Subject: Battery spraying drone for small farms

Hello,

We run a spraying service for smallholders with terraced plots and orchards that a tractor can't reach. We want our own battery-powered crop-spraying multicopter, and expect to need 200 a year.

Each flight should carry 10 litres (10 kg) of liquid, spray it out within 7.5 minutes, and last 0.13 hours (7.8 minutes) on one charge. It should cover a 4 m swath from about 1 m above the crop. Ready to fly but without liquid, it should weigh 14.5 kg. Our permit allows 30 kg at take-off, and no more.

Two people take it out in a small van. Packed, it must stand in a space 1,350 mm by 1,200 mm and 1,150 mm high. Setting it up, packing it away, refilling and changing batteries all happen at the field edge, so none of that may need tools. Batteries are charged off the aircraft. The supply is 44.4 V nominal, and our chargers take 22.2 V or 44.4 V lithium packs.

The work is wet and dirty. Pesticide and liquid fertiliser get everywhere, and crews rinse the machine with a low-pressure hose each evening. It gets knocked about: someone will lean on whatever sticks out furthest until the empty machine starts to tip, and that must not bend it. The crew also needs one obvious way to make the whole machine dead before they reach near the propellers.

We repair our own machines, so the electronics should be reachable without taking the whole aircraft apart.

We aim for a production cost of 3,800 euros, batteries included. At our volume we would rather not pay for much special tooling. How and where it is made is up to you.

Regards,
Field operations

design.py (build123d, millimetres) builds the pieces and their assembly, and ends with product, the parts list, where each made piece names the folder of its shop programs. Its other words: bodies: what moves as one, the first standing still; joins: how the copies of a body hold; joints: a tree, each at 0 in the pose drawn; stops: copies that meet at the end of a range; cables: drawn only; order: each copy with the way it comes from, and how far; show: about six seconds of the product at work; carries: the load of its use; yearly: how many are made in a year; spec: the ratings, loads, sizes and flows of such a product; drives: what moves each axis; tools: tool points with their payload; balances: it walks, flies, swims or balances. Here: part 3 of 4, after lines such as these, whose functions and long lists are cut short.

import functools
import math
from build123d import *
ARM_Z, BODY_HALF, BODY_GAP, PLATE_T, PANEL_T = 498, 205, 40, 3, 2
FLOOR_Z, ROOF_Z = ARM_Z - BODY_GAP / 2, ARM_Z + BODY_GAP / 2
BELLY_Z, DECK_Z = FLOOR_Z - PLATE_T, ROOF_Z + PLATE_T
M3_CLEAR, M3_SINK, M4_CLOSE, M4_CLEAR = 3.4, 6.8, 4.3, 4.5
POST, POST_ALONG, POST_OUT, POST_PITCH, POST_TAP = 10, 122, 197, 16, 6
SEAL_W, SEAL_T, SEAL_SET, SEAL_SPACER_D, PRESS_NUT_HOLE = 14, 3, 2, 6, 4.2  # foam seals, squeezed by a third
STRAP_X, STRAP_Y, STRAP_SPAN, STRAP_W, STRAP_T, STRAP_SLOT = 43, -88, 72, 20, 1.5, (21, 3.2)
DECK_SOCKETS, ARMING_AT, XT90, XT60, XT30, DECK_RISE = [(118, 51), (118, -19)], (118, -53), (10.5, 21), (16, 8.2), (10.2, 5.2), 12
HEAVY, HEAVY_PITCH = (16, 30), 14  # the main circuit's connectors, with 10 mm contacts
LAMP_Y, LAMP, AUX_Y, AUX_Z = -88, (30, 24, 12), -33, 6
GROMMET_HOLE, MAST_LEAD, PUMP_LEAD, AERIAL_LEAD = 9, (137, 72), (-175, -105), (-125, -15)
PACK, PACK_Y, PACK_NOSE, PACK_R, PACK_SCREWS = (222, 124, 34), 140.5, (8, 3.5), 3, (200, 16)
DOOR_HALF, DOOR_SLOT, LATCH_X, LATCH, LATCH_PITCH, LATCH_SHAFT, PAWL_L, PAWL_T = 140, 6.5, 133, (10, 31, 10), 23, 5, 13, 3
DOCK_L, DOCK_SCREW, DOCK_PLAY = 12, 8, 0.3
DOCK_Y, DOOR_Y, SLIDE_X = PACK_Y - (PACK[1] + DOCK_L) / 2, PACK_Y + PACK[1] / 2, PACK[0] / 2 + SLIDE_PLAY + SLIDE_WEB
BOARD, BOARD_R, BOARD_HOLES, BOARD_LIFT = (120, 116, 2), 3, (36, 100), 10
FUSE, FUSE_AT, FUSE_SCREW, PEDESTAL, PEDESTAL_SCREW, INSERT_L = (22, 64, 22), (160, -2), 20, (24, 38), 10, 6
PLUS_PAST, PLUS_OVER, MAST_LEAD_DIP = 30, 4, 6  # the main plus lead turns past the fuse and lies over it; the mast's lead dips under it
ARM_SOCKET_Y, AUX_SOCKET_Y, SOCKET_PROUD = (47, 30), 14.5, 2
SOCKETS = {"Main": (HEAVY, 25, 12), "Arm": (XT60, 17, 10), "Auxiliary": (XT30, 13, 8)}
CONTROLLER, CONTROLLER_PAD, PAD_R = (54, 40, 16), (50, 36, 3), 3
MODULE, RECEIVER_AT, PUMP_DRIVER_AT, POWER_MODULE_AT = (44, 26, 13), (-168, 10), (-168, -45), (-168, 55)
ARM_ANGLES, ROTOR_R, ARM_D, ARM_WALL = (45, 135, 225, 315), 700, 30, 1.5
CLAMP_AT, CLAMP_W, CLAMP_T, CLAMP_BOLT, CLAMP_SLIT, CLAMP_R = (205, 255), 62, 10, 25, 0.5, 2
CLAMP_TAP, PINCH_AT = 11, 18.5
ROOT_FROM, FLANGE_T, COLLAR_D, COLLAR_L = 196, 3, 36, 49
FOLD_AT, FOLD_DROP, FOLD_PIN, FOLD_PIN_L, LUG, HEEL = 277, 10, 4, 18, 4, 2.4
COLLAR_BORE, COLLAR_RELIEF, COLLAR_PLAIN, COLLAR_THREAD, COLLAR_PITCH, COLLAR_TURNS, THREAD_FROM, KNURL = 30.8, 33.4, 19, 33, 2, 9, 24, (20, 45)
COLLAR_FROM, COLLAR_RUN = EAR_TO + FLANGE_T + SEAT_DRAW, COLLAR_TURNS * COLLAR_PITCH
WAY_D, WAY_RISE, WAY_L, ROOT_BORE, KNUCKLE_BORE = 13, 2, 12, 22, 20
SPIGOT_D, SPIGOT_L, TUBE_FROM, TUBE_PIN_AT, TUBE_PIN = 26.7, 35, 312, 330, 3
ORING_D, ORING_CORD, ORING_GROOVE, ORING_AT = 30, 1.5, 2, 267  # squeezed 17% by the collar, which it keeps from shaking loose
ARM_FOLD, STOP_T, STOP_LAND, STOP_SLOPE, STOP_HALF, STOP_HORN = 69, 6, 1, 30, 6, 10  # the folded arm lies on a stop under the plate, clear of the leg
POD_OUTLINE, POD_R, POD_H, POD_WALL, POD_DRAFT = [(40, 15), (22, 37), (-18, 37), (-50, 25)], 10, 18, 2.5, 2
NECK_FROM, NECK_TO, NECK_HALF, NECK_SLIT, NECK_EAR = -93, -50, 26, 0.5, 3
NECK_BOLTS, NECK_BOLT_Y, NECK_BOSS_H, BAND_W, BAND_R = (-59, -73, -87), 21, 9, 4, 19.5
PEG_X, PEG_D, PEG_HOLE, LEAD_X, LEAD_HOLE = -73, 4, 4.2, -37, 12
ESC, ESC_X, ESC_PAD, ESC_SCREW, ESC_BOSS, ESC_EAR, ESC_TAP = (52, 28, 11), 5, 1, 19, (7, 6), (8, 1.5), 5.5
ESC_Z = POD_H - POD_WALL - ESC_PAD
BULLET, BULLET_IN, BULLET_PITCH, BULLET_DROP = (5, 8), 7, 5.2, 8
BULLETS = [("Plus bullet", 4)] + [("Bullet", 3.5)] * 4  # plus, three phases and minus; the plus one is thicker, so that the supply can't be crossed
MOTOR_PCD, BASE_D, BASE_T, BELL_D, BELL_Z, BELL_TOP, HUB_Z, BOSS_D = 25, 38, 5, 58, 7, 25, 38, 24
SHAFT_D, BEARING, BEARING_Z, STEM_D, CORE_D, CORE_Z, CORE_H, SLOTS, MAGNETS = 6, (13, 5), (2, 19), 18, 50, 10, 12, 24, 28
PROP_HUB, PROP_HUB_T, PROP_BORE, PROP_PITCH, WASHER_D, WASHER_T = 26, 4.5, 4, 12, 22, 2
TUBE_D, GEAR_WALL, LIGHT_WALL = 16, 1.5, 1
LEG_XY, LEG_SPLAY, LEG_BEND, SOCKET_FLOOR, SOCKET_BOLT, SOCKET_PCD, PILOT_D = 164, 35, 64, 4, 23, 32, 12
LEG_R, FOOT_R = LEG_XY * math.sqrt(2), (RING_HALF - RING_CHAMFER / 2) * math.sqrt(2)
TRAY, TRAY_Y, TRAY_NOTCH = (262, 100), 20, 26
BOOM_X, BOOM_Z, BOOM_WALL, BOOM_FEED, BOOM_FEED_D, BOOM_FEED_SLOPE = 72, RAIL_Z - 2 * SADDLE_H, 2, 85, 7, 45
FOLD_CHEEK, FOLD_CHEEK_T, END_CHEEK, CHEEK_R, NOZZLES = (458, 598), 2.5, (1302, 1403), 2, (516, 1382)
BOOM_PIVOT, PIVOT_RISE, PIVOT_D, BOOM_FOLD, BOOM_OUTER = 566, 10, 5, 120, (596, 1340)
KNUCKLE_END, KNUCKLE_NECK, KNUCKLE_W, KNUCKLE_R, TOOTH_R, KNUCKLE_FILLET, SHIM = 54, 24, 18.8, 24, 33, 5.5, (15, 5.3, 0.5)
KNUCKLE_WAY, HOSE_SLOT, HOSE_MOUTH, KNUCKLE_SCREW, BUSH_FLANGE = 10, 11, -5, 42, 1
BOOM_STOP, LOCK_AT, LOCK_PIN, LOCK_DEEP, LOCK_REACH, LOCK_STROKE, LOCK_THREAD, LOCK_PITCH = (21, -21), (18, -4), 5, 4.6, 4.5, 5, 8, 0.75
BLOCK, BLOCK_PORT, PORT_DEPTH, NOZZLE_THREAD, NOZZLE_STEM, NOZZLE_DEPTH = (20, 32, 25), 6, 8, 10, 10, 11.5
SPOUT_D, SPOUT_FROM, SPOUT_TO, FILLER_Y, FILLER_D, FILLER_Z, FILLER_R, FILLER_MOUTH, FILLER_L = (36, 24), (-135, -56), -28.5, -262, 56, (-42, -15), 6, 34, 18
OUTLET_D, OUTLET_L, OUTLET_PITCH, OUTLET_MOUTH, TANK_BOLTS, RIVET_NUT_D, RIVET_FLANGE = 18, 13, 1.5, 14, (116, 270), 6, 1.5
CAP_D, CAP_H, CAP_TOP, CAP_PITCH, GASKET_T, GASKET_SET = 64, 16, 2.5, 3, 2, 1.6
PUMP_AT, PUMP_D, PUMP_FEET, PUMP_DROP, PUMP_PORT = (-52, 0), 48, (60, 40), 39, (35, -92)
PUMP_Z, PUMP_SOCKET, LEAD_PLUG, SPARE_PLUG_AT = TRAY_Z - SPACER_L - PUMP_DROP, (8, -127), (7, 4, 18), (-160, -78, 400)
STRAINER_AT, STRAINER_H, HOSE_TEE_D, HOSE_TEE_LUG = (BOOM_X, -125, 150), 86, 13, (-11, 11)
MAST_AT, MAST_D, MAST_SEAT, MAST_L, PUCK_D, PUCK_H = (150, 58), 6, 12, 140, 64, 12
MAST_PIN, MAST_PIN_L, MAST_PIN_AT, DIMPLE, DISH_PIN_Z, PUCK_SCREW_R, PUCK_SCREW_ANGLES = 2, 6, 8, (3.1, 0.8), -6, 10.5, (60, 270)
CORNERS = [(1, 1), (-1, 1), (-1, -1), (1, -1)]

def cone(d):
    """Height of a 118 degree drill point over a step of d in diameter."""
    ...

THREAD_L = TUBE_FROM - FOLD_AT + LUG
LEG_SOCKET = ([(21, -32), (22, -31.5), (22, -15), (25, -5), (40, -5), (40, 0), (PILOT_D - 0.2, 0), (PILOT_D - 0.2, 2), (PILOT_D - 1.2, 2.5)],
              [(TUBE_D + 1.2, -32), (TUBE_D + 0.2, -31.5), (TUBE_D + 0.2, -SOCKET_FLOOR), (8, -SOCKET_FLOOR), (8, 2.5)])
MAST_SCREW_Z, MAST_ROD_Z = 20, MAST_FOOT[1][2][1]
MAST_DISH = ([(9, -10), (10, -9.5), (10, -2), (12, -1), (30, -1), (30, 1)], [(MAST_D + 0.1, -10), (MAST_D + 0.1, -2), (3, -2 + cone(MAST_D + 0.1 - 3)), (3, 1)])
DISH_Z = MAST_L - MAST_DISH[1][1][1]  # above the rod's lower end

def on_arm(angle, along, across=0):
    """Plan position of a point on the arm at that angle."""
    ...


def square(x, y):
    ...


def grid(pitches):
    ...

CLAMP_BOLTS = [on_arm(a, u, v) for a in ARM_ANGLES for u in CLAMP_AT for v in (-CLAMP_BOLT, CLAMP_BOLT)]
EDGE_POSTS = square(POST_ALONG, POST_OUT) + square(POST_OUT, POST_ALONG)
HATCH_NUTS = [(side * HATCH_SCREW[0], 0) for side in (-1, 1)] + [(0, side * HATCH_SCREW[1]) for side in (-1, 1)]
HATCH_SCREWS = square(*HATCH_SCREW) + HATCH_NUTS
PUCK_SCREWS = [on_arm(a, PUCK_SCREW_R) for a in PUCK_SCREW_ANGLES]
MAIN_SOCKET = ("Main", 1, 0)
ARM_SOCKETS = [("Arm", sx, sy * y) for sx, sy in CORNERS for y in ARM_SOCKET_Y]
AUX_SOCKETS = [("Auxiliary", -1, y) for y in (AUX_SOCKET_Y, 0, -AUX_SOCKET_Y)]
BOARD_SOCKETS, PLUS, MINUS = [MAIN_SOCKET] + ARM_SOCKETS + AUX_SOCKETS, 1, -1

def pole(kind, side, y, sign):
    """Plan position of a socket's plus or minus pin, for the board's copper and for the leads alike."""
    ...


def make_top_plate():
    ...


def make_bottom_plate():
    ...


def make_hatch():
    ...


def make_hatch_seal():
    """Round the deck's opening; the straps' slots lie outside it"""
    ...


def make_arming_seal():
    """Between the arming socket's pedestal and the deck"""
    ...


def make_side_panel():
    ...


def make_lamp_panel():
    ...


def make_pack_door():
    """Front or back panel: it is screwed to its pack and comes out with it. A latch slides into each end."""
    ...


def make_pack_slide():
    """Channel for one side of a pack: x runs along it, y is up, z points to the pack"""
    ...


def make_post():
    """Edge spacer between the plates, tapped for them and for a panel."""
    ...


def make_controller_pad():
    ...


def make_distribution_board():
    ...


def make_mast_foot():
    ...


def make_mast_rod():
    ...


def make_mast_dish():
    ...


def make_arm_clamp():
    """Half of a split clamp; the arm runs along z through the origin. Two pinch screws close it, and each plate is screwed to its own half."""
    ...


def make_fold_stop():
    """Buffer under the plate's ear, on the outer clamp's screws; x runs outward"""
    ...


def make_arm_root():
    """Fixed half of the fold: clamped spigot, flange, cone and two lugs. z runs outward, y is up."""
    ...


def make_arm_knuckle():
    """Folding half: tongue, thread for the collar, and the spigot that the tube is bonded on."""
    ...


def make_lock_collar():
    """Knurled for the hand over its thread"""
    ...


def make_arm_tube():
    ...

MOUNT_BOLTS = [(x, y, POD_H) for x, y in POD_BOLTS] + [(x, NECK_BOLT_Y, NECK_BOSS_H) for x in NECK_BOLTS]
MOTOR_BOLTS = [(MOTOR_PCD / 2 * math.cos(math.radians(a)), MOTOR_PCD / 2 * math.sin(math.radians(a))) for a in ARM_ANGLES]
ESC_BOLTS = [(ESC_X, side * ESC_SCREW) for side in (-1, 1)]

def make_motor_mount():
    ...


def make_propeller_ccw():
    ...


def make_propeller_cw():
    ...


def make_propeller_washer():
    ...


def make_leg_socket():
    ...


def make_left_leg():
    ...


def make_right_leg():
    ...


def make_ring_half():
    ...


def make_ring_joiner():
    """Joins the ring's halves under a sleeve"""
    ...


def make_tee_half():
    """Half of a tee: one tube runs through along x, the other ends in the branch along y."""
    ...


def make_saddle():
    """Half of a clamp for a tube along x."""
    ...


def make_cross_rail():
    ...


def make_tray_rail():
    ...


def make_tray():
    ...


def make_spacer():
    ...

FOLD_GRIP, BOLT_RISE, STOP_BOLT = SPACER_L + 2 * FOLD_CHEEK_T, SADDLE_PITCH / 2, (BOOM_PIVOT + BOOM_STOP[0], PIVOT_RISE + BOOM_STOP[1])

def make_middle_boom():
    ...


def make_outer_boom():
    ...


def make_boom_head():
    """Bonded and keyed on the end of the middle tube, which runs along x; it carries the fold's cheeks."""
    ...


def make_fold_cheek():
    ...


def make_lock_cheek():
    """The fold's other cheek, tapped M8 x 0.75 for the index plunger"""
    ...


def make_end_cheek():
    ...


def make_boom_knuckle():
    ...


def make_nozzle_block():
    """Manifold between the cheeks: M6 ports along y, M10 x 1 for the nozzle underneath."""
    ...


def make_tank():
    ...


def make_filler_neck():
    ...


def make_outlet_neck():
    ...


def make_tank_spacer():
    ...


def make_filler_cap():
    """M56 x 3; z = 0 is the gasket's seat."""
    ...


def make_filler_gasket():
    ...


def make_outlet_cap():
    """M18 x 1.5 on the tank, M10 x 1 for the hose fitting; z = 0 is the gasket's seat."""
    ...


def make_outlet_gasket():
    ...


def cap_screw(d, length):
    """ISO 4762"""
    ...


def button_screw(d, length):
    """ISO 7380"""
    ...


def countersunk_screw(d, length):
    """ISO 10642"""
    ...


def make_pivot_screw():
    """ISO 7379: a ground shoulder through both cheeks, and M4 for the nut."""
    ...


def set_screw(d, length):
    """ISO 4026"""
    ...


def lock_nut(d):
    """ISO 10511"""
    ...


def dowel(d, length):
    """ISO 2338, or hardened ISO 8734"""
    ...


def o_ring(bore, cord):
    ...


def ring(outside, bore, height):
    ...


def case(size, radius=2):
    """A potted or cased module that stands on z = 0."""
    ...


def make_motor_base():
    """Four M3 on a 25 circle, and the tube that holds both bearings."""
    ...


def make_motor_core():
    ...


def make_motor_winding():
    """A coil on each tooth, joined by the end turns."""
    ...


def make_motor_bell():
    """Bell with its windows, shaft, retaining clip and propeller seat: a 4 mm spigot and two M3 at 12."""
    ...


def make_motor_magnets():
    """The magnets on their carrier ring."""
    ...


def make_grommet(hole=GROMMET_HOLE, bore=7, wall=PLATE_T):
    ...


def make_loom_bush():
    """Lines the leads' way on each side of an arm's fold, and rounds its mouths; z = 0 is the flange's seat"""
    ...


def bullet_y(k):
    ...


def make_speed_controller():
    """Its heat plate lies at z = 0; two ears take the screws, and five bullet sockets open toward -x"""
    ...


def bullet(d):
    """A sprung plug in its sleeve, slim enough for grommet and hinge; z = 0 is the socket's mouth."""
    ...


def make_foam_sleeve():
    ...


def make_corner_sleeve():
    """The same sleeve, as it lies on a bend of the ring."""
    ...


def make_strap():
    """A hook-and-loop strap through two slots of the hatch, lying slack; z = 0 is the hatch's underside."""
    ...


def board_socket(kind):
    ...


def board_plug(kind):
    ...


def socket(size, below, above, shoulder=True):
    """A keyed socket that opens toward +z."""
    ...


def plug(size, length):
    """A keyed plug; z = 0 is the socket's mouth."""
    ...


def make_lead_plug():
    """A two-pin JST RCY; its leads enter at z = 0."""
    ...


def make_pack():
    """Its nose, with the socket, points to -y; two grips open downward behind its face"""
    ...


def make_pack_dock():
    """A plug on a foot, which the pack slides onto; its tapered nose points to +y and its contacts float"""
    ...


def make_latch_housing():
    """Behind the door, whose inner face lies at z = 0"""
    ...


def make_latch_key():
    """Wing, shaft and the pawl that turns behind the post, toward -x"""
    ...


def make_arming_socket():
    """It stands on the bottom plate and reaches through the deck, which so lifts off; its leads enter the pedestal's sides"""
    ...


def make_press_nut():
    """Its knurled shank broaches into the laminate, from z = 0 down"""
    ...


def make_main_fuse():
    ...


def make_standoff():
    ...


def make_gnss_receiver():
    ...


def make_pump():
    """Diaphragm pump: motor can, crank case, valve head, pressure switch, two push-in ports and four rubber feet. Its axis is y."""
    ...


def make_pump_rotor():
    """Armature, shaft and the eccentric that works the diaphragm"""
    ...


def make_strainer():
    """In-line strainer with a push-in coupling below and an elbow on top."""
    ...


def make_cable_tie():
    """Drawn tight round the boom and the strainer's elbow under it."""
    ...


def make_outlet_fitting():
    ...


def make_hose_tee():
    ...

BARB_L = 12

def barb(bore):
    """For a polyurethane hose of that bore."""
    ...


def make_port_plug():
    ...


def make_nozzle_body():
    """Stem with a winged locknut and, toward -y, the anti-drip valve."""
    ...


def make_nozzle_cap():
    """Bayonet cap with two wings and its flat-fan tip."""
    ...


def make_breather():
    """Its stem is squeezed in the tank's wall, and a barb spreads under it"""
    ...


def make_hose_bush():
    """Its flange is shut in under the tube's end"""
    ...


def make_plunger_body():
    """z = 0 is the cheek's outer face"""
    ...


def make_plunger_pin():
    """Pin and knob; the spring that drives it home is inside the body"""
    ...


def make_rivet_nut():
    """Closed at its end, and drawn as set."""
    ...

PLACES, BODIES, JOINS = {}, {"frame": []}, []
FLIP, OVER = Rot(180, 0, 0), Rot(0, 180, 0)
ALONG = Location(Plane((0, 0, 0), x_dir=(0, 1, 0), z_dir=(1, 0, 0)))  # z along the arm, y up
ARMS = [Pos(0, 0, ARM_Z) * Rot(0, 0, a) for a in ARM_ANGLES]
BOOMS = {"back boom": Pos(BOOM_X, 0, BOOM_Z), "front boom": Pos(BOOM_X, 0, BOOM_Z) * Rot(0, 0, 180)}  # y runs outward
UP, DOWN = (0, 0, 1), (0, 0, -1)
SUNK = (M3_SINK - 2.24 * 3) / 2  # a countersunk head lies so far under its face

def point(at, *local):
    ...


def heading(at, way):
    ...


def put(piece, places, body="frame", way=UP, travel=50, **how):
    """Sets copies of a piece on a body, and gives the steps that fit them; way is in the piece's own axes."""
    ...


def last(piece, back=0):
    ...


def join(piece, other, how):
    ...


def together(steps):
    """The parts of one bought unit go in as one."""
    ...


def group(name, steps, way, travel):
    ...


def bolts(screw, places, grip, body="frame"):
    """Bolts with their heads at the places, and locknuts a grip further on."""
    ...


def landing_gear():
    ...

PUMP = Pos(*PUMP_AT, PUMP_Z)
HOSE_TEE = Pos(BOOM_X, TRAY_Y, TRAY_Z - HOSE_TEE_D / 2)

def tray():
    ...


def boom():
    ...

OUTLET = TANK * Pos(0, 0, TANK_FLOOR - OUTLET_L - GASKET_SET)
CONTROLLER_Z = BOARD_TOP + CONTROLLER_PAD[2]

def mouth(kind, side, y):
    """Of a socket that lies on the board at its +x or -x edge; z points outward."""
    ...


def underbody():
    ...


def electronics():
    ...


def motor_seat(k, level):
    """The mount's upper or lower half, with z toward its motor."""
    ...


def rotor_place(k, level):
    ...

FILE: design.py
def drive_unit(k, level):
    half, body, rotor = motor_seat(k, level), f"arm {k + 1}", f"{level} rotor {k + 1}"
    motor = half * Pos(0, 0, POD_H)
    steps = put("Motor mount", [half], body) + put("Lead grommet", [motor * Pos(LEAD_X, 0)], body, travel=10)
    unit = put("Motor base", [motor], body) + put("Motor core", [motor], body) + put("Motor winding", [motor], body) + put("Motor bearing", [motor * Pos(0, 0, z) for z in BEARING_Z], body)
    steps += together(unit + put("Motor bell", [rotor_place(k, level)], rotor) + put("Motor magnets", [rotor_place(k, level)], rotor))
    steps += put("Motor screw", [half * Pos(x, y, ESC_Z + SUNK) * FLIP for x, y in MOTOR_BOLTS], body)
    steps += put("Speed controller", [half * Pos(ESC_X, 0, ESC_Z) * FLIP], body)
    steps += put("Screw M3x6", [half * Pos(x, y, ESC_Z - ESC_BOSS[1] - ESC_EAR[1]) * FLIP for x, y in ESC_BOLTS], body)
    for i, (piece, _) in enumerate(BULLETS):
        steps += put(piece, [half * Pos(ESC_X - ESC[0] / 2, bullet_y(i), ESC_Z - BULLET_DROP) * Rot(0, -90, 0)], body, travel=BULLET_IN + 1)
        join(piece, "Speed controller", "press")
    return group(f"{level} drive {k + 1}", steps, heading(half, UP), 30)


def arm(k):
    at, body = ARMS[k], f"arm {k + 1}"
    way = at * Pos(FOLD_AT, 0, WAY_RISE)
    steps = put("Arm knuckle", [at * Pos(FOLD_AT - LUG, 0) * ALONG], body) + put("Loom bush", [way * Pos(WAY_L, 0) * Rot(0, -90, 0)], body, DOWN, 80)
    join("Loom bush", "Arm knuckle", "press")
    steps += put("Arm tube", [at * Pos(TUBE_FROM, 0) * ALONG], body) + put("Tube pin", [at * Pos(TUBE_PIN_AT, 0, 6.1 - ARM_D / 2) * FLIP], body, travel=10)
    join("Arm tube", "Arm knuckle", "glue")
    join("Tube pin", "Arm knuckle", "press")
    steps += put("Lock collar", [at * Pos(COLLAR_FROM, 0) * ALONG], f"collar {k + 1}", DOWN)
    parts = put("Arm root", [at * Pos(ROOT_FROM, 0) * ALONG]) + put("Loom bush", [way * Pos(-WAY_L, 0) * Rot(0, 90, 0)], way=DOWN, travel=90)
    join("Loom bush", "Arm root", "press")
    parts += put("Root dowel", [at * Pos(CLAMP_AT[0], 0, -ROOT_BORE / 2) * FLIP], travel=10) + put("Collar ring", [at * Pos(ORING_AT, 0) * ALONG], travel=20)
    join("Root dowel", "Arm root", "press")
    steps += group(f"root {k + 1}", parts, heading(at, (-1, 0, 0)), 30)
    unscrewed = {last("Lock collar"): heading(at, (COLLAR_RUN, 0, 0))}
    steps += [{**step, "aside": unscrewed} for step in put("Fold pin", [at * Pos(FOLD_AT, -FOLD_PIN_L / 2, -FOLD_DROP) * Rot(-90, 0, 0)], travel=30)]
    join("Fold pin", "Arm root", "press")
    for level in ("upper", "lower"):
        steps += drive_unit(k, level)
    for level in ("upper", "lower"):
        for screw, height in (("Screw M3x25 cap", POD_H), ("Screw M3x16 cap", NECK_BOSS_H)):
            steps += put(screw, [motor_seat(k, level) * Pos(x, -y, z) for x, y, z in MOUNT_BOLTS if z == height], body)
    halves = [at * Pos(u, 0) * ALONG * Rot(0, 0, turn) for turn in (180, 0) for u in CLAMP_AT]
    steps += put("Arm clamp", halves, way=(0, 1, 0)) + put("Pinch screw", [half * Pos(PINCH_AT, BODY_GAP / 2 - SUNK) * Rot(-90, 0, 0) for half in halves])
    # The arm is screwed to the bottom plate at once, and stays there when the deck is off
    inner, outer = ([at * Pos(u, side * CLAMP_BOLT, BELLY_Z - ARM_Z) * FLIP for side in (-1, 1)] for u in CLAMP_AT)
    steps = group(body, steps, UP, 60)
    for side, place in zip((-1, 1), inner):
        steps += put("Screw M4x12", [place], path=[(0, 0, -14), heading(at * Rot(0, 0, 45 * side), (100, 0, 0))])
    steps += put("Fold stop", [at * Pos(CLAMP_AT[1], 0, BELLY_Z - ARM_Z - STOP_T)], way=(1, 0, 0), travel=30)
    return steps + put("Screw M4x16", [place * Pos(0, 0, STOP_T) for place in outer], travel=20)


MAST = Pos(*MAST_AT, DECK_Z)
DISH = MAST * Pos(0, 0, MAST_ROD_Z + DISH_Z)
PUCK_Z = DISH.position.Z + MAST_DISH[0][-1][1]
PANELS = [Rot(0, 0, turn) * Pos(POST_OUT + POST / 2, 0, ARM_Z) * ALONG for turn in (0, 180)]
PACKS = {"back pack": Location(), "front pack": Rot(0, 0, 180)}  # y runs outward
DOOR = Rot(0, 0, 90) * Pos(DOOR_Y, 0, ARM_Z) * ALONG
LATCHES = [DOOR * Rot(0, 0, turn) * Pos(LATCH_X, 0) for turn in (0, 180)]


def deck():
    parts = put("Top plate", [Pos(0, 0, ROOF_Z)]) + put("Mast foot", [MAST]) + put("Screw M4x10", [MAST * Pos(0, 0, -PLATE_T) * FLIP])
    parts += put("Mast pin", [MAST * Pos(0, MAST_PIN_AT, -PLATE_T)], way=DOWN, travel=10)
    join("Mast pin", "Mast foot", "press")
    parts += put("Grommet", [Pos(x, y, DECK_Z) for x, y in (MAST_LEAD, AERIAL_LEAD)], travel=10)
    for x, y in HATCH_NUTS:
        parts += put("Press nut", [Pos(x, y, ROOF_Z) * FLIP], travel=10)
        join("Press nut", "Top plate", "press")
    for at, cover in zip(DECK_SOCKETS, ("Socket cover", "Socket cap")):
        parts += put("Deck socket", [Pos(*at, DECK_Z)]) + put(cover, [Pos(*at, DECK_Z + DECK_RISE)], travel=10)
        join("Deck socket", "Top plate", "glue")
        join(cover, "Deck socket", "press")
    steps = group("deck", parts, UP, 60) + put("Screw M4x12 cap", [Pos(x, y, DECK_Z) for x, y in CLAMP_BOLTS]) + put("Screw M3x8", [Pos(x, y, DECK_Z) for x, y in EDGE_POSTS])
    steps += put("Side panel", PANELS[:1])
    parts = put("Lamp panel", PANELS[1:]) + put("Status lamp", [PANELS[1] * Pos(-LAMP_Y, 0, PANEL_T)]) + put("Accessory socket", [PANELS[1] * Pos(-AUX_Y, AUX_Z, PANEL_T)])
    join("Status lamp", "Lamp panel", "glue")
    join("Accessory socket", "Lamp panel", "glue")
    steps += group("lamp panel", parts, heading(PANELS[1], UP), 30) + put("Screw M3x8", [at * Pos(x, y, PANEL_T) for at in PANELS for x, y in square(POST_ALONG, POST_PITCH / 2)])
    steps += put("Hatch seal", [Pos(0, 0, DECK_Z)]) + put("Hatch spacer", [Pos(x, y, DECK_Z) for x, y in HATCH_SCREWS], travel=10)
    join("Hatch seal", "Top plate", "glue")
    hatch = Pos(0, 0, DECK_Z + SEAL_SET)
    parts = put("Hatch", [hatch])
    for strap, side in (("Red strap", -1), ("Blue strap", 1)):
        parts += put(strap, [hatch * Pos(side * STRAP_X, STRAP_Y) * Rot(0, 0, 90 + 90 * side)], in_place="threaded")
    return steps + group("hatch", parts, UP, 30) + put("Screw M3x12", [hatch * Pos(x, y, PANEL_T) for x, y in HATCH_SCREWS])


def mast():
    rod = MAST * Pos(0, 0, MAST_ROD_Z)
    steps = put("Mast rod", [rod]) + put("Set screw M3x5", [MAST * Pos(MAST_D / 2 - DIMPLE[1] - cone(DIMPLE[0] - 2.4) + 5, 0, MAST_SCREW_Z) * Rot(0, 90, 0)], travel=10)
    steps += put("Mast dish", [DISH]) + put("Mast pin", [DISH * Pos(MAST_DISH[0][1][0] / 2 - MAST_PIN_L, 0, DISH_PIN_Z) * Rot(0, 90, 0)], travel=10)
    join("Mast dish", "Mast rod", "glue")
    join("Mast pin", "Mast dish", "press")
    return steps + put("GNSS receiver", [Pos(*MAST_AT, PUCK_Z)]) + put("Screw M3x6", [DISH * Pos(x, y, MAST_DISH[0][-2][1]) * FLIP for x, y in PUCK_SCREWS], travel=10)


def packs():
    steps = []
    for body, side in PACKS.items():
        parts = put("Pack", [side * Pos(0, PACK_Y, ARM_Z)], body) + put("Pack door", [side * DOOR], body)
        parts += put("Screw M3x6", [side * DOOR * Pos(x, y, PANEL_T) for x, y in grid(PACK_SCREWS)], body)
        steps += group(body, parts, heading(side, (0, 1, 0)), 140)
        for k, latch in enumerate(LATCHES):
            at = side * latch
            path = [heading(at, (DOOR_HALF - LATCH_X + LATCH[0] / 2 + 0.5, 0, 0)), heading(at, (0, 0, 30))]
            steps += together(put("Latch housing", [at], body, path=path) + put("Latch key", [at], f"{body} latch {k + 1}"))
            steps += put("Screw M3x6 bright", [at * Pos(0, end * LATCH_PITCH / 2, PANEL_T) for end in (-1, 1)], body)
    steps += put("Arming plug", [Pos(*ARMING_AT, DECK_Z + DECK_RISE)], travel=10)
    join("Arming plug", "Arming socket", "press")
    return steps


def propellers():
    """The upper rotors turn left and the lower ones right; their difference in speed yaws the craft."""
    steps = []
    for k in range(len(ARMS)):
        for level in ("upper", "lower"):
            seat, rotor = rotor_place(k, level) * Pos(0, 0, HUB_Z), f"{level} rotor {k + 1}"
            hub = seat if level == "upper" else seat * Pos(0, 0, PROP_HUB_T) * FLIP
            steps += put("Propeller CCW" if level == "upper" else "Propeller CW", [hub], rotor, UP if level == "upper" else DOWN, 30)
            steps += put("Propeller washer", [seat * Pos(0, 0, PROP_HUB_T)], rotor)
            steps += put("Screw M3x12", [seat * Pos(0, side * PROP_PITCH / 2, PROP_HUB_T + WASHER_T) for side in (-1, 1)], rotor)
    return steps


ORDER = landing_gear() + tray() + boom() + group("underbody", underbody(), UP, 200)
ORDER += bolts("Screw M3x30", [Rot(0, 0, a) * Pos(LEG_R, LEG_SOCKET[0][1][0] / 2, BELLY_Z - SOCKET_BOLT) * Rot(-90, 0, 0) for a in ARM_ANGLES], LEG_SOCKET[0][1][0])
ORDER += [step for k in range(len(ARMS)) for step in arm(k)] + electronics() + deck() + mast() + propellers() + packs()
SPARE_PLUG = Pos(*SPARE_PLUG_AT) * Rot(65, 0, 0)
ORDER += put("Lead plug", [SPARE_PLUG], way=(-1, 0, 0))

# ---------------------------------------------------------------- cables and hoses
# 44.4 V: two 22.2 V packs in series through a 200 A fuse and the arming plug, which is the stop: pulled, it leaves the board and every socket dead.
#   Hover takes 114 A, at which the 16 mm2 silicone leads warm by about 40 K, and full power 248 A; the plugs bear 180 A, and 400 A for seconds. A pack's protection board guards its charging; in flight it only warns.
#   The packs are drawn out and changed at each fill, and are charged and balanced off the craft.
# Rotors: for each 40 A speed controller its own XT60 and 40 A fuse on the board (31 A at most), a 14 AWG pair, and a signal lead from the flight controller;
#   three 1.5 mm2 phase leads to its motor (32 A at most). Supply and phases plug into it. No brakes and no encoders: the controllers read the windings.
#   An arm's six leads lie in a braided sleeve, stiff enough to slide back through the bushes when the arm is spread; it is left out
# 44.4 V, 15 A: from an XT30 of the board, behind its own fuse, to the two capped XT90 on the deck, for accessories.
# Signal, 5 V and pump leads have two or more cores, are drawn as one, and end in small keyed plugs that are left out
# 12 V, 5 A: from the pump driver (on an XT30 of the board, with a signal lead from the flight controller) to the pump, a spare lead for a second pump, and the accessory socket.
# 5 V, 3 A: from the power module (on the third XT30) to the flight controller, which feeds radio receiver, GNSS receiver and status lamp.
# Liquid: tank, 10 mm hose, strainer, 8 mm hose, pump, tee, 6 mm hose to the inner nozzles, and 4 mm hose, which bends round the fold, to the outer ones.
#   The pump's speed sets 0.9 to 1.5 l/min at 1 to 2.8 bar; at the most, the tank is empty in 6.7 min and 9 of the packs' 16 Ah are gone. Smaller tips go down to 0.25 l/min.
RED, DARK, WHITE, CLEAR = "#c4141c rubber", "black rubber", "white rubber", "#e4e4de plastic"
POLES = ((RED, PLUS), (DARK, MINUS))
EAST, WEST, NORTH, SOUTH = (1, 0, 0), (-1, 0, 0), (0, 1, 0), (0, -1, 0)


def cable(d, finish, *stations, at=Location(), bodies=()):
    """A station is a point, or a point and a direction; without one the cable runs on from its neighbours."""
    points = [Vector(s[0] if len(s) == 2 else s) for s in stations]
    ways = [Vector(s[1]) if len(s) == 2 else (points[k + 1] - points[k]).normalized() + (points[k] - points[k - 1]).normalized() for k, s in enumerate(stations)]
    bodies = list(bodies) + ["frame"] * (len(points) - len(bodies))
    return {"d": d, "finish": finish, "through": [[body, point(at, *p), heading(at, tuple(way.normalized()))] for body, p, way in zip(bodies, points, ways)]}


def rounded(radius, *corners):
    """Stations of a way that runs straight from corner to corner, and takes each with that radius."""
    corners = [Vector(corner) for corner in corners]
    ways = [(b - a).normalized() for a, b in zip(corners, corners[1:])]
    stations = [(corners[0], ways[0])]
    for corner, before, after in zip(corners[1:], ways, ways[1:]):
        half = math.radians(before.get_angle(after) / 2)
        crest = corner + (after - before).normalized() * radius * (1 / math.cos(half) - 1)
        stations += [(corner - before * radius * math.tan(half), before), (crest, (before + after).normalized()), (corner + after * radius * math.tan(half), after)]
    return [(tuple(p), tuple(way)) for p, way in stations + [(corners[-1], ways[-1])]]


def lead_end(kind, side, y, sign):
    """Where the plus or minus lead leaves the plug in a socket of the board."""
    x, _, z = point(mouth(kind, side, y), 0, 0, SOCKETS[kind][2])
    return x, pole(kind, side, y, sign)[1], z


def lane(stations, aside, above=0):
    """The same way, shifted to its left and up."""
    return [(Vector(p) + Vector(-way[1], way[0]).normalized() * aside + Vector(0, 0, above), way) for p, way in stations]


def slack(at, start, end, swing, crests):
    """Waves inside a tube that runs along x; they pay out when the joint folds."""
    return [(point(at, start + (end - start) * k / (crests - 1), swing * (-1) ** k, 0), heading(at, EAST)) for k in range(crests)]


def arm_cables(k):
    (sx, sy), at, body = CORNERS[k], ARMS[k], f"arm {k + 1}"
    outward, low, beside_pack = heading(at, EAST), ARM_Z - 4, SLIDE_X + 11
    corners = [(106, 42, low), (beside_pack, 42, low)]
    if sx * ARMING_AT[0] > 0 and sy * ARMING_AT[1] > 0:
        corners = [(106, 27, low), (139, 27, low), (139, 78, low), (beside_pack, 98, ARM_Z)]
    corners += [(beside_pack, beside_pack, ARM_Z), (*on_arm(45, ROOT_FROM), ARM_Z)]
    fixed = rounded(15, *[(sx * x, sy * y, z) for x, y, z in corners]) + [(point(at, FOLD_AT - WAY_L, 0, WAY_RISE), outward)]
    folding = [(point(at, FOLD_AT + WAY_L, 0, WAY_RISE), outward), (point(at, TUBE_FROM + SPIGOT_L, 0, 0), outward), *slack(at, 380, 605, 7.5, 7),
               (point(at, ROTOR_R + NECK_TO - 6, 0, 0), outward)]
    face, plug_z = ESC_X - ESC[0] / 2, ESC_Z - BULLET_DROP
    cables = []

    def lead(d, finish, start, aside, above, seat, *ends):
        """From the board or the flight controller, in its lane through the arm, to a speed controller."""
        inside, outside = start + lane(fixed, aside, above), lane(folding, aside, above) + [(point(seat, *end), outward) for end in ends]
        cables.append(cable(d, finish, *inside, *outside, bodies=["frame"] * len(inside) + [body] * len(outside)))

    for i, (level, up) in enumerate((("upper", 1), ("lower", -1))):
        seat = motor_seat(k, level)
        for finish, sign in POLES:
            start = [(lead_end(*ARM_SOCKETS[2 * k + i], sign), (sx, 0, 0))]
            if up < 0 < sign:  # it crosses under its partner
                start.append((sx * 90, sy * (ARM_SOCKET_Y[i] + corners[0][1] + 1) / 2, low - 5.5))
            lead(3, finish, start, 1.7 * sign * up, 1.7 * up, seat, (face - BULLET[1], sign * bullet_y(0), plug_z))
        port = [((sx * x, sy * y, z + 2 * up), (sx, 0, 0)) for x, y, z in ((CONTROLLER[0] / 2, 16.5, ARM_Z + 3), (68, 18.5, ARM_Z + 1))]
        port.append(((sx * 84, sy * 21, low + 5), (sx, 0, 0)) if up > 0 else (sx * 89, sy * (corners[0][1] - 9), low - 9))
        lead(1.6, WHITE, port, 0, 3.4 * up, seat, (LEAD_X - 5, 6.5, 8.5), (face, 9, ESC_Z - 2.5))
        for y in (-1, 0, 1):
            side, turn = 2.7 * y, LEAD_X - 1.5
            way = rounded(7.8, (-math.sqrt(BASE_D ** 2 / 4 - side ** 2), side, POD_H + 4.4), (turn, side, POD_H + 4.4), (turn, side, plug_z), (face - BULLET[1], BULLET_PITCH * y, plug_z))
            cables.append(cable(2.6, DARK, *way, at=seat, bodies=[body] * len(way)))
    return cables

def supply_cables():
    """The back pack's plus and the front pack's minus go to the board; fuse and arming plug lie in the link between the two packs."""
    dock_x, low, high = HEAVY[1] / 2, FLOOR_Z + 6, ROOF_Z - 9
    (key_x, key_y), (fuse_x, fuse_y) = ARMING_AT, FUSE_AT
    cables = []
    for finish, sign in POLES:
        x, y, z = lead_end(*MAIN_SOCKET, sign)
        side = math.copysign(1, y)
        if sign == PLUS:  # it follows the link and comes back over the fuse, tied to its holder, so that their fields cancel at the compass above them
            turn, over = fuse_x + PLUS_PAST, FLOOR_Z + FUSE[2] + PLUS_OVER
            way = [(70, side * 57, high - 1), (turn, side * 57, high - 1), (turn, y, over), (fuse_x - 12, y, over), (126, y, z)]
        else:
            way = [(70, side * 57, high), (100, side * 57, high), (100, y, z)]
        cables.append(cable(7.5, finish, *rounded(23, (dock_x, side * DOCK_Y, 500), (25, side * DOCK_Y, 500), *way, (x, y, z))))
    inlet, outlet = (key_x - PEDESTAL[0] / 2, key_y + HEAVY_PITCH / 2, low), (key_x + PEDESTAL[0] / 2, key_y - HEAVY_PITCH / 2, low)
    cables.append(cable(7.5, RED, *rounded(23, (dock_x, -DOCK_Y, low), (62, -DOCK_Y, low), (88, *inlet[1:]), inlet)))
    cables.append(cable(7.5, RED, *rounded(23, outlet, (fuse_x, *outlet[1:]), (fuse_x, fuse_y - FUSE[1] / 2, low))))
    cables.append(cable(7.5, DARK, *rounded(23, (fuse_x, fuse_y + FUSE[1] / 2, low), (fuse_x, 56, low), (75, 56, low), (45, DOCK_Y, low), (dock_x, DOCK_Y, low))))
    (far_x, far_y), (near_x, near_y), under = *DECK_SOCKETS, ROOF_Z - 4
    for finish, sign in POLES:
        for socket_at, (x, y) in zip(AUX_SOCKETS, (POWER_MODULE_AT, PUMP_DRIVER_AT)):
            cables.append(cable(2, finish, (lead_end(*socket_at, sign), WEST), ((-112, 0.6 * y + 2.5 * sign, low), (-45, y, 0)), ((x + MODULE[0] / 2, y + 2.5 * sign, low), WEST)))
        x, y, z = lead_end(*AUX_SOCKETS[2], sign)
        tag_y = near_y + 5.5 * sign
        cables.append(cable(2.4, finish, *rounded(9, (x, y, z), (x - 11, y, z), (x - 11, y, under), (near_x - XT90[0] / 2, tag_y, under))))
        cables.append(cable(2.4, finish, ((near_x + 2 * sign, near_y + XT90[1] / 2, under), NORTH), ((far_x + 2 * sign, far_y - XT90[1] / 2, under), NORTH)))
        cables.append(cable(2, finish, ((PUMP_DRIVER_AT[0], PUMP_DRIVER_AT[1] + 4 - 3.6 * sign, FLOOR_Z + MODULE[2]), UP),
                            (point(PANELS[1], -AUX_Y + 3.6 * sign, AUX_Z, PANEL_T - 10), WEST)))
    return cables


def signal_cables():
    port, z = -CONTROLLER[0] / 2, CONTROLLER_Z + 12
    cables = [cable(2.5, DARK, *rounded(8, (port, y, z), (-95, y, z), (at[0] + 14, at[1] + aside, z), (at[0] + 14, at[1] + aside, FLOOR_Z + MODULE[2])))
              for y, at, aside in ((7, POWER_MODULE_AT, 0), (2.5, RECEIVER_AT, 0), (-2.5, PUMP_DRIVER_AT, 8))]
    cables.append(cable(2.5, DARK, *rounded(15, (port, -7, z), (-92, -7, z), (-150, -62, z), (-185, LAMP_Y, ARM_Z), point(PANELS[1], -LAMP_Y, 0, PANEL_T))))
    cables.append(cable(2.5, DARK, ((RECEIVER_AT[0] + MODULE[0] / 2, RECEIVER_AT[1] - 8, FLOOR_Z + 7), EAST), ((*AERIAL_LEAD, ROOF_Z - 6), UP), ((*AERIAL_LEAD, DECK_Z + 1), UP),
                        ((-109, -15, DECK_Z + 14), (1, 0, 0.3)), ((-62, -15, DECK_Z + 24), (1, 0, 0.2))))
    x, y = MAST_AT
    cables.append(cable(4, DARK, ((x - 23, y + 10, PUCK_Z), DOWN), ((x - 4.7, y + 2, PUCK_Z - 60), DOWN), ((x - 4.7, y + 2, DECK_Z + 62), DOWN), ((*MAST_LEAD, DECK_Z + 8), DOWN),
                        *rounded(12, (*MAST_LEAD, ROOF_Z + 2), (*MAST_LEAD, z - MAST_LEAD_DIP), (MAST_LEAD[0], 0, z + 3.5), (42, 0, z + 3.5)), ((-port, 0, z + 1.5), WEST)))
    return cables


def pump_cables():
    (x, y), driver_y = PUMP_LEAD, PUMP_DRIVER_AT[1] - MODULE[1] / 2

    def down_the_grommet(dx, dy):
        return [((x + 2 * dx, driver_y, FLOOR_Z + 9), SOUTH), ((x + 2 * dx, y + dy + 10, FLOOR_Z + 10), SOUTH), ((x + dx, y + dy, FLOOR_Z), DOWN), ((x + dx, y + dy, BELLY_Z - 4), DOWN)]
    switch = PUMP_AT[1] + PUMP_SOCKET[1]
    return [cable(2.4, RED, *down_the_grommet(1.5, -1), (-166, -130, 438), (-153, -151, 435), ((-144, -168, 448), (1, -0.8, 0)), (-129, -174, 428), (-134, -172, 350),
                  (-106, -182, 302), (-68, -180, 254),
                  ((PUMP_AT[0] + PUMP_SOCKET[0], switch + 6 - LEAD_PLUG[2], PUMP_Z), NORTH)),
            cable(2.4, RED, *down_the_grommet(0, 1.8), (-166, -70, 455), (-160, -22, 440), (-160, 12, 402), (-160, -25, 380), (SPARE_PLUG_AT, heading(SPARE_PLUG, UP))),
            cable(2.4, RED, *down_the_grommet(-1.5, -1), (-166, -132, 420), (-149, -152, 385), (-144, -176, 330), (-148, -186, 284), (-126, -184, 256), (-88, -160, 243),
                  ((PUMP_AT[0] - 8, switch, PUMP_Z + 8), NORTH))]


def hoses():
    x, y, z = STRAINER_AT
    port_x, port_y = PUMP_PORT
    cables = [cable(10, CLEAR, (point(OUTLET, 0, 0, -40), DOWN), ((0, 0, 135), DOWN), ((x / 2, y / 2, 56), (x, y, 0)), ((x, y, z), UP)),
              cable(8, CLEAR, ((x, y + 20, z + STRAINER_H), NORTH), ((x - 38, y + 56, z + STRAINER_H - 7), (-1, -0.02, -0.15)), (point(PUMP, port_x, port_y, 0), WEST)),
              cable(8, CLEAR, (point(PUMP, -port_x, port_y, 0), WEST), ((-135, -88, 220), (-1, 0.15, 0.05)), ((-178, -38, 242), (0, 1, 0.2)), ((-127, 19, 246), (1, 0.3, 0)),
                    ((-72, 43, 256), (1, 0.15, 0.3)), ((0, 36, 272), (1, -0.3, 0.1)), (point(HOSE_TEE, -24, 0, 0), EAST))]
    tip = BLOCK[1] / 2 + BARB_L
    for (body, at), side in zip(BOOMS.items(), (1, -1)):
        cables.append(cable(6, CLEAR, ((0, 20 + side * TRAY_Y, HOSE_TEE.position.Z - BOOM_Z), NORTH), ((0, BOOM_FEED, (TUBE_D - BOOM_WALL) / 2), (0, 1, -1)), ((0, BOOM_FEED + 20, -1), NORTH),
                            ((0, NOZZLES[0] - tip, 0), NORTH), at=at))
        way = [((0, NOZZLES[0] + tip, 0), NORTH), ((0, BOOM_PIVOT + HOSE_MOUTH, 0), NORTH), ((0, BOOM_OUTER[0], 0), NORTH), *slack(Rot(0, 0, 90), 630, 1310, 4.8, 25), ((0, NOZZLES[1] - tip, 0), NORTH)]
        cables.append(cable(4, CLEAR, *way, at=at, bodies=["frame"] + [body] * (len(way) - 1)))
    return cables


CABLES = [c for k in range(len(ARMS)) for c in arm_cables(k)] + supply_cables() + signal_cables() + pump_cables() + hoses()


def copies(name, piece):
    return [at * piece for at in PLACES[name]]


if __name__ == "__main__":
    assembly = Compound(children=[
        *copies("Top plate", make_top_plate()),  # Top plate
        *copies("Bottom plate", make_bottom_plate()),  # Bottom plate
        *copies("Hatch", make_hatch()),  # Hatch
        *copies("Side panel", make_side_panel()),  # Side panel
        *copies("Lamp panel", make_lamp_panel()),  # Lamp panel
        *copies("Post", make_post()),  # Post
        *copies("Pack door", make_pack_door()),  # Pack door
        *copies("Pack slide", make_pack_slide()),  # Pack slide
        *copies("Hatch seal", make_hatch_seal()),  # Hatch seal
        *copies("Arming seal", make_arming_seal()),  # Arming seal
        *copies("Controller pad", make_controller_pad()),  # Controller pad
        *copies("Distribution board", make_distribution_board()),  # Distribution board
        *copies("Mast foot", make_mast_foot()),  # Mast foot
        *copies("Mast rod", make_mast_rod()),  # Mast rod
        *copies("Mast dish", make_mast_dish()),  # Mast dish
        *copies("Arm clamp", make_arm_clamp()),  # Arm clamp
        *copies("Arm root", make_arm_root()),  # Arm root
        *copies("Arm knuckle", make_arm_knuckle()),  # Arm knuckle
        *copies("Lock collar", make_lock_collar()),  # Lock collar
        *copies("Fold stop", make_fold_stop()),  # Fold stop
        *copies("Arm tube", make_arm_tube()),  # Arm tube
        *copies("Motor mount", make_motor_mount()),  # Motor mount
        *copies("Propeller CCW", make_propeller_ccw()),  # Propeller CCW
        *copies("Propeller CW", make_propeller_cw()),  # Propeller CW
        *copies("Propeller washer", make_propeller_washer()),  # Propeller washer
        *copies("Leg socket", make_leg_socket()),  # Leg socket
        *copies("Left leg", make_left_leg()),  # Left leg
        *copies("Right leg", make_right_leg()),  # Right leg
        *copies("Ring half", make_ring_half()),  # Ring half
        *copies("Ring joiner", make_ring_joiner()),  # Ring joiner
        *copies("Tee half", make_tee_half()),  # Tee half
        *copies("Saddle", make_saddle()),  # Saddle
        *copies("Cross rail", make_cross_rail()),  # Cross rail
        *copies("Tray rail", make_tray_rail()),  # Tray rail
        *copies("Tray", make_tray()),  # Tray
        *copies("Spacer", make_spacer()),  # Spacer
        *copies("Middle boom", make_middle_boom()),  # Middle boom
        *copies("Outer boom", make_outer_boom()),  # Outer boom
        *copies("Boom head", make_boom_head()),  # Boom head
        *copies("Fold cheek", make_fold_cheek()),  # Fold cheek
        *copies("Lock cheek", make_lock_cheek()),  # Lock cheek
        *copies("End cheek", make_end_cheek()),  # End cheek
        *copies("Boom knuckle", make_boom_knuckle()),  # Boom knuckle
        *copies("Nozzle block", make_nozzle_block()),  # Nozzle block
        *copies("Tank", make_tank()),  # Tank
        *copies("Filler neck", make_filler_neck()),  # Filler neck
        *copies("Outlet neck", make_outlet_neck()),  # Outlet neck
        *copies("Tank spacer", make_tank_spacer()),  # Tank spacer
        *copies("Filler cap", make_filler_cap()),  # Filler cap
        *copies("Filler gasket", make_filler_gasket()),  # Filler gasket
        *copies("Outlet cap", make_outlet_cap()),  # Outlet cap
        *copies("Outlet gasket", make_outlet_gasket()),  # Outlet gasket
        *copies("Motor base", make_motor_base()),  # Motor base
        *copies("Motor core", make_motor_core()),  # Motor core
        *copies("Motor winding", make_motor_winding()),  # Motor winding
        *copies("Motor bearing", ring(BEARING[0], SHAFT_D + 0.04, BEARING[1])),  # Motor bearing
        *copies("Motor bell", make_motor_bell()),  # Motor bell
        *copies("Motor magnets", make_motor_magnets()),  # Motor magnets
        *copies("Speed controller", make_speed_controller()),  # Speed controller
        *copies("Plus bullet", bullet(BULLETS[0][1])),  # Plus bullet
        *copies("Bullet", bullet(BULLETS[1][1])),  # Bullet
        *copies("Flight controller", case(CONTROLLER, 3)),  # Flight controller
        *copies("Radio receiver", case(MODULE)),  # Radio receiver
        *copies("Pump driver", case(MODULE)),  # Pump driver
        *copies("Power module", case(MODULE)),  # Power module
        *copies("Status lamp", case(LAMP, 5)),  # Status lamp
        *copies("GNSS receiver", make_gnss_receiver()),  # GNSS receiver
        *copies("Pack", make_pack()),  # Pack
        *copies("Pack dock", make_pack_dock()),  # Pack dock
        *copies("Latch housing", make_latch_housing()),  # Latch housing
        *copies("Latch key", make_latch_key()),  # Latch key
        *copies("Main fuse", make_main_fuse()),  # Main fuse
        *copies("Lead plug", make_lead_plug()),  # Lead plug
        *copies("Arm socket", board_socket("Arm")),  # Arm socket
        *copies("Arm plug", board_plug("Arm")),  # Arm plug
        *copies("Main socket", board_socket("Main")),  # Main socket
        *copies("Main plug", board_plug("Main")),  # Main plug
        *copies("Auxiliary socket", board_socket("Auxiliary")),  # Auxiliary socket
        *copies("Auxiliary plug", board_plug("Auxiliary")),  # Auxiliary plug
        *copies("Deck socket", socket(XT90, 9, DECK_RISE)),  # Deck socket
        *copies("Socket cover", plug(XT90, 9)),  # Socket cover
        *copies("Socket cap", plug(XT90, 2)),  # Socket cap
        *copies("Arming socket", make_arming_socket()),  # Arming socket
        *copies("Arming plug", plug(HEAVY, 10)),  # Arming plug
        *copies("Accessory socket", socket(XT60, 10, 4)),  # Accessory socket
        *copies("Red strap", make_strap()),  # Red strap
        *copies("Blue strap", make_strap()),  # Blue strap
        *copies("Grommet", make_grommet()),  # Grommet
        *copies("Lead grommet", make_grommet(LEAD_HOLE, 9, POD_WALL)),  # Lead grommet
        *copies("Loom bush", make_loom_bush()),  # Loom bush
        *copies("Hose bush", make_hose_bush()),  # Hose bush
        *copies("Standoff", make_standoff()),  # Standoff
        *copies("Foam sleeve", make_foam_sleeve()),  # Foam sleeve
        *copies("Corner sleeve", make_corner_sleeve()),  # Corner sleeve
        *copies("Pump", make_pump()),  # Pump
        *copies("Pump rotor", make_pump_rotor()),  # Pump rotor
        *copies("Strainer", make_strainer()),  # Strainer
        *copies("Cable tie", make_cable_tie()),  # Cable tie
        *copies("Outlet fitting", make_outlet_fitting()),  # Outlet fitting
        *copies("Hose tee", make_hose_tee()),  # Hose tee
        *copies("Barb", barb(4)),  # Barb
        *copies("Small barb", barb(2.5)),  # Small barb
        *copies("Nozzle body", make_nozzle_body()),  # Nozzle body
        *copies("Nozzle cap", make_nozzle_cap()),  # Nozzle cap
        *copies("Breather", make_breather()),  # Breather
        *copies("Plunger body", make_plunger_body()),  # Plunger body
        *copies("Plunger pin", make_plunger_pin()),  # Plunger pin
        *copies("Hatch spacer", ring(SEAL_SPACER_D, 3.2, SEAL_SET)),  # Hatch spacer
        *copies("Press nut", make_press_nut()),  # Press nut
        *copies("Rivet nut", make_rivet_nut()),  # Rivet nut
        *copies("Port plug", make_port_plug()),  # Port plug
        *copies("Collar ring", o_ring(ORING_D, ORING_CORD)),  # Collar ring
        *copies("Fold pin", dowel(FOLD_PIN, FOLD_PIN_L)),  # Fold pin
        *copies("Root dowel", dowel(FOLD_PIN, 8)),  # Root dowel
        *copies("Tube pin", dowel(TUBE_PIN, 6)),  # Tube pin
        *copies("Mast pin", dowel(MAST_PIN, MAST_PIN_L)),  # Mast pin
        *copies("Friction washer", ring(*SHIM)),  # Friction washer
        *copies("Washer M4", ring(9, M4_CLOSE, 0.8)),  # Washer M4
        *copies("Nut M3", lock_nut(3)),  # Nut M3
        *copies("Nut M4", lock_nut(4)),  # Nut M4
        *copies("Set screw M3x5", set_screw(3, 5)),  # Set screw M3x5
        *copies("Set screw M3x8", set_screw(3, 8)),  # Set screw M3x8
        *copies("Screw M3x6", button_screw(3, 6)),  # Screw M3x6
        *copies("Screw M3x6 bright", button_screw(3, 6)),  # Screw M3x6 bright
        *copies("Screw M3x8", button_screw(3, 8)),  # Screw M3x8
        *copies("Screw M3x10", button_screw(3, 10)),  # Screw M3x10
        *copies("Screw M3x12", button_screw(3, 12)),  # Screw M3x12
        *copies("Screw M3x20", button_screw(3, 20)),  # Screw M3x20
        *copies("Screw M3x25", button_screw(3, 25)),  # Screw M3x25
        *copies("Screw M3x30", button_screw(3, 30)),  # Screw M3x30
        *copies("Screw M3x30 bright", button_screw(3, 30)),  # Screw M3x30 bright
        *copies("Screw M3x35", button_screw(3, 35)),  # Screw M3x35
        *copies("Screw M3x45 cap", cap_screw(3, 45)),  # Screw M3x45 cap
        *copies("Screw M4x10", button_screw(4, 10)),  # Screw M4x10
        *copies("Screw M4x12", button_screw(4, 12)),  # Screw M4x12
        *copies("Screw M4x16", button_screw(4, 16)),  # Screw M4x16
        *copies("Pivot screw", make_pivot_screw()),  # Pivot screw
        *copies("Tank screw", button_screw(4, 25)),  # Tank screw
        *copies("Pinch screw", countersunk_screw(3, 30)),  # Pinch screw
        *copies("Motor screw", countersunk_screw(3, 8)),  # Motor screw
        *copies("Screw M3x16 cap", cap_screw(3, 16)),  # Screw M3x16 cap
        *copies("Screw M3x25 cap", cap_screw(3, 25)),  # Screw M3x25 cap
        *copies("Screw M4x12 cap", cap_screw(4, 12)),  # Screw M4x12 cap
    ])


def made(name, material, finish, **more):
    return {name: {"folder": name.lower().replace(" ", "_"), "material": material, "finish": finish, **more}}


def bought(name, what, finish=None, grams=None, **more):
    return {name: {"bought": what, **({"finish": finish} if finish else {}), **({"grams": grams} if grams else {}), **more}}


def connector(name, what, grams, finish="#e8b02c plastic", **more):
    return bought(name, what, finish, grams, material="PA6", **more)


def thread(male, d, pitch, start, end):
    return {"male": male, "d": d, "pitch": pitch, "from": list(start), "to": list(end)}


def inserts(points, way=UP):
    """The M3 threads of a bought unit."""
    return [thread(False, 3, 0.5, Vector(p), Vector(p) + Vector(way) * INSERT_L) for p in points]


LAMINATE, ALLOY, BOOM_ALLOY, NYLON, ACETAL, A2 = "phenolic laminate", "aluminium 6061-T6", "aluminium 7075-T6", "PA6-GF30", "acetal (POM)", "stainless steel 304"
BLACK, GREY, POWDER, BLACK_STEEL = "#1b1b1d anodised", "#33373d anodised", "#1b1b1d paint", "blackened steel"
CARBON, PLASTIC, MILKY = "#2b2e33 plastic", "black plastic", "#d9d9d4 plastic"
MOTOR = "brushless outrunner motor 5012, 190 rpm/V, 44.4 V, 23 A, 32 A peak"
HEAVY_RATING = "10 mm contacts, 180 A, 400 A for seconds"
PUMP_UNIT = "diaphragm pump with its motor, 12 V 25 W, 3.5 l/min open, 1.5 l/min at 3 bar, with pressure switch at 4.8 bar"
NOZZLE_UNIT = "anti-drip spray nozzle M10x1 with flat-fan tip 110-01"  # 0.39 l/min at 3 bar; sold with the seal for its stem
PROPELLER = "balanced carbon propeller 20 x 8, for 7,500 rpm, bore 4 and two M3 at 12"
LATCH_UNIT = "captive quarter-turn wing latch with detent, grip 10.5"
PLUNGER_UNIT = "stainless index plunger M8x0.75, pin 5, stroke 5, with return spring and detent"
SLEEVE = "ribbed NBR foam grip sleeve 30 x 16 x 112"
STRAP = "hook-and-loop strap 20 x 200"

PIECES = {
    **made("Top plate", LAMINATE, "#4a4f57 plastic"), **made("Bottom plate", LAMINATE, CARBON), **made("Hatch", LAMINATE, "#4a4f57 plastic"),
    **made("Side panel", LAMINATE, PLASTIC), **made("Lamp panel", LAMINATE, PLASTIC), **made("Post", ALLOY, BLACK),
    **made("Pack door", LAMINATE, PLASTIC), **made("Pack slide", ACETAL, PLASTIC), **made("Fold stop", ACETAL, PLASTIC),
    **made("Hatch seal", "foam", "black foam"), **made("Arming seal", "foam", "black foam"), **made("Controller pad", "foam", "black foam"), **made("Distribution board", "FR4", PLASTIC),
    **made("Mast foot", ALLOY, BLACK), **made("Mast rod", ALLOY, BLACK), **made("Mast dish", ALLOY, BLACK),
    **made("Arm clamp", ALLOY, BLACK), **made("Arm root", ALLOY, BLACK), **made("Arm tube", ALLOY, GREY),
    **made("Arm knuckle", ALLOY, BLACK, threads=[thread(True, COLLAR_THREAD, COLLAR_PITCH, (0, 0, THREAD_FROM), (0, 0, THREAD_L))]),
    **made("Lock collar", ALLOY, GREY, threads=[thread(False, COLLAR_THREAD, COLLAR_PITCH, (0, 0, COLLAR_PLAIN), (0, 0, COLLAR_L))]),
    **made("Motor mount", "aluminium A380", POWDER),
    **made("Propeller washer", ALLOY, BLACK), **made("Leg socket", ALLOY, BLACK), **made("Left leg", ALLOY, BLACK), **made("Right leg", ALLOY, BLACK),
    **made("Ring half", ALLOY, "aluminium"), **made("Ring joiner", ALLOY, "aluminium"), **made("Tee half", NYLON, PLASTIC), **made("Saddle", NYLON, PLASTIC),
    **made("Cross rail", ALLOY, BLACK), **made("Tray rail", ALLOY, BLACK), **made("Tray", LAMINATE, "#4a4f57 plastic"), **made("Spacer", ALLOY, BLACK),
    **made("Middle boom", BOOM_ALLOY, BLACK), **made("Outer boom", BOOM_ALLOY, BLACK), **made("Fold cheek", ALLOY, BLACK), **made("End cheek", LAMINATE, PLASTIC),
    **made("Boom head", ALLOY, BLACK), **made("Lock cheek", ALLOY, BLACK), **made("Boom knuckle", ALLOY, BLACK), **made("Nozzle block", ALLOY, BLACK),
    **made("Tank", "HDPE", MILKY), **made("Filler neck", "HDPE", MILKY, threads=[thread(True, FILLER_D, CAP_PITCH, (0, 0, FILLER_L - 1), (0, 0, 0))]),
    **made("Outlet neck", "HDPE", MILKY, threads=[thread(True, OUTLET_D, OUTLET_PITCH, (0, 0, OUTLET_L), (0, 0, 4.5))]),
    **made("Tank spacer", ALLOY, "aluminium"), **made("Filler gasket", "rubber EPDM", "black rubber"), **made("Outlet gasket", "rubber EPDM", "black rubber"),
    **made("Filler cap", "HDPE", "#1593e6 plastic", threads=[thread(False, FILLER_D, CAP_PITCH, (0, 0, CAP_TOP - CAP_H), (0, 0, -5))]),
    **made("Outlet cap", "brass C360", "brass", threads=[thread(False, OUTLET_D, OUTLET_PITCH, (0, 0, 9), (0, 0, 3))]),
    **bought("Motor base", MOTOR, BLACK, 24, threads=[thread(False, 3, 0.5, (x, y, 0), (x, y, BASE_T)) for x, y in MOTOR_BOLTS]),
    **bought("Motor core", MOTOR, "steel", 80), **bought("Motor winding", MOTOR, "copper", 52), **bought("Motor bearing", MOTOR, "steel", 3),
    **bought("Motor bell", MOTOR, BLACK, 55, threads=[thread(False, 3, 0.5, (0, y, HUB_Z), (0, y, HUB_Z - 8)) for y in (-PROP_PITCH / 2, PROP_PITCH / 2)]),
    **bought("Motor magnets", MOTOR, "steel", 26),
    **bought("Propeller CCW", PROPELLER + ", left-turning", "#4a515b plastic", 48), **bought("Propeller CW", PROPELLER + ", right-turning", "#4a515b plastic", 48),
    **bought("Speed controller", "potted brushless speed controller 12S 40 A, with aluminium heat plate and bullet sockets", PLASTIC, 38),
    **bought("Plus bullet", "sleeved bullet plug 4 mm 60 A", "#c4141c plastic", 1.2), **bought("Bullet", "sleeved bullet plug 3.5 mm 50 A", PLASTIC, 1),
    **bought("Flight controller", "flight controller 5 V with gyros, accelerometers and barometer", GREY, 65),
    **bought("Radio receiver", "radio receiver 2.4 GHz 5 V, 2 km", PLASTIC, 18),
    **bought("Pump driver", "pump speed controller, 44.4 V to 12 V 5 A, fused", PLASTIC, 30),
    **bought("Power module", "power module, 44.4 V to 5 V 3 A, fused, with low-voltage alarm", PLASTIC, 28),
    **bought("Status lamp", "status LED module 5 V", PLASTIC, 12), **bought("GNSS receiver", "GNSS receiver and compass 5 V", "white plastic", 42, threads=inserts(PUCK_SCREWS)),
    **bought("Pack", "lithium polymer battery 6S 22.2 V 16 Ah 25C, in a flat hard case with grips, with balancing protection board and thermistor", "#5a6470 plastic", 1980,
             threads=inserts([(x, PACK[1] / 2, z) for x, z in grid(PACK_SCREWS)], SOUTH)),
    **connector("Pack dock", "blind-mate two-pole battery plug on a foot, floating, " + HEAVY_RATING, 30, threads=inserts([(x, 0) for x in (-DOCK_SCREW, DOCK_SCREW)])),
    **bought("Latch housing", LATCH_UNIT, PLASTIC, 4, material="PA6-GF30", threads=inserts([(0, y) for y in (-LATCH_PITCH / 2, LATCH_PITCH / 2)], DOWN)),
    **bought("Latch key", LATCH_UNIT, BLACK_STEEL, 7, material=A2),
    **connector("Main fuse", "MIDI fuse 200 A 58 V in a bolt-down holder with cover", 40, PLASTIC, threads=inserts([(0, y) for y in (-FUSE_SCREW, FUSE_SCREW)])),
    **connector("Arm socket", "XT60PW board socket 60 A", 4), **connector("Arm plug", "XT60 plug 60 A", 4),
    **connector("Main socket", "keyed two-pole board socket, " + HEAVY_RATING, 24), **connector("Main plug", "keyed two-pole lead plug, " + HEAVY_RATING, 24),
    **connector("Auxiliary socket", "XT30PW board socket 15 A", 2), **connector("Auxiliary plug", "XT30 plug 15 A", 2),
    **connector("Deck socket", "XT90 panel socket 90 A", 10), **connector("Socket cover", "XT90 sealing cover with grip", 2), **connector("Socket cap", "XT90 sealing cap, flat", 1),
    **connector("Arming socket", "keyed two-pole socket on a bolt-down pedestal, " + HEAVY_RATING, 45, threads=inserts([(0, y) for y in (-PEDESTAL_SCREW, PEDESTAL_SCREW)])),
    **connector("Arming plug", "anti-spark loop key, the main switch, " + HEAVY_RATING, 26),
    **connector("Accessory socket", "XT60 panel socket 12 V", 5, "#e8702a plastic"),
    **connector("Lead plug", "JST RCY plug 5 A", 0.5, "#c4141c plastic"),
    **bought("Red strap", STRAP, "#c4141c fabric", 5, material="fabric"), **bought("Blue strap", STRAP + ", blue", "#1c48c8 fabric", 5, material="fabric"),
    **bought("Grommet", "rubber grommet 9 x 7, groove 3", "black rubber", 0.4, material="rubber"),
    **bought("Lead grommet", "rubber grommet 12 x 9, groove 2.5", "black rubber", 0.5, material="rubber"),
    **bought("Loom bush", "flanged nylon cable bush 11 x 13 x 12, with rounded lips", PLASTIC, 0.7, material="PA6"),
    **bought("Plunger body", PLUNGER_UNIT, "stainless steel", 4.5, material=A2, threads=[thread(True, LOCK_THREAD, LOCK_PITCH, (0, 0, 0), (0, 0, -FOLD_CHEEK_T))]),
    **bought("Plunger pin", PLUNGER_UNIT, PLASTIC, 6, material=A2),
    **bought("Pivot screw", "shoulder screw ISO 7379, 5 x 25, M4", BLACK_STEEL, 6, material=A2, threads=[thread(True, 4, 0.7, (0, 0, -FOLD_GRIP), (0, 0, -FOLD_GRIP - 8))]),
    **bought("Hatch spacer", "nylon spacer 3.2 x 6 x 2", PLASTIC, 0.1, material="PA6"),
    **bought("Press nut", "stainless broaching nut M3 for laminates, knurled", "stainless steel", 0.3, material=A2, threads=[thread(False, 3, 0.5, (0, 0, -1.5), (0, 0, 1.5))]),
    **bought("Standoff", "hex standoff M3 x 10, tapped through", "brass", 1.6, threads=[thread(False, 3, 0.5, (0, 0, 0), (0, 0, BOARD_LIFT))]),
    **bought("Foam sleeve", SLEEVE, "black foam", 8, material="foam"), **bought("Corner sleeve", SLEEVE + ", on a bend", "black foam", 8, material="foam"),
    **bought("Pump", PUMP_UNIT, PLASTIC, 330), **bought("Pump rotor", PUMP_UNIT, "steel", 120),
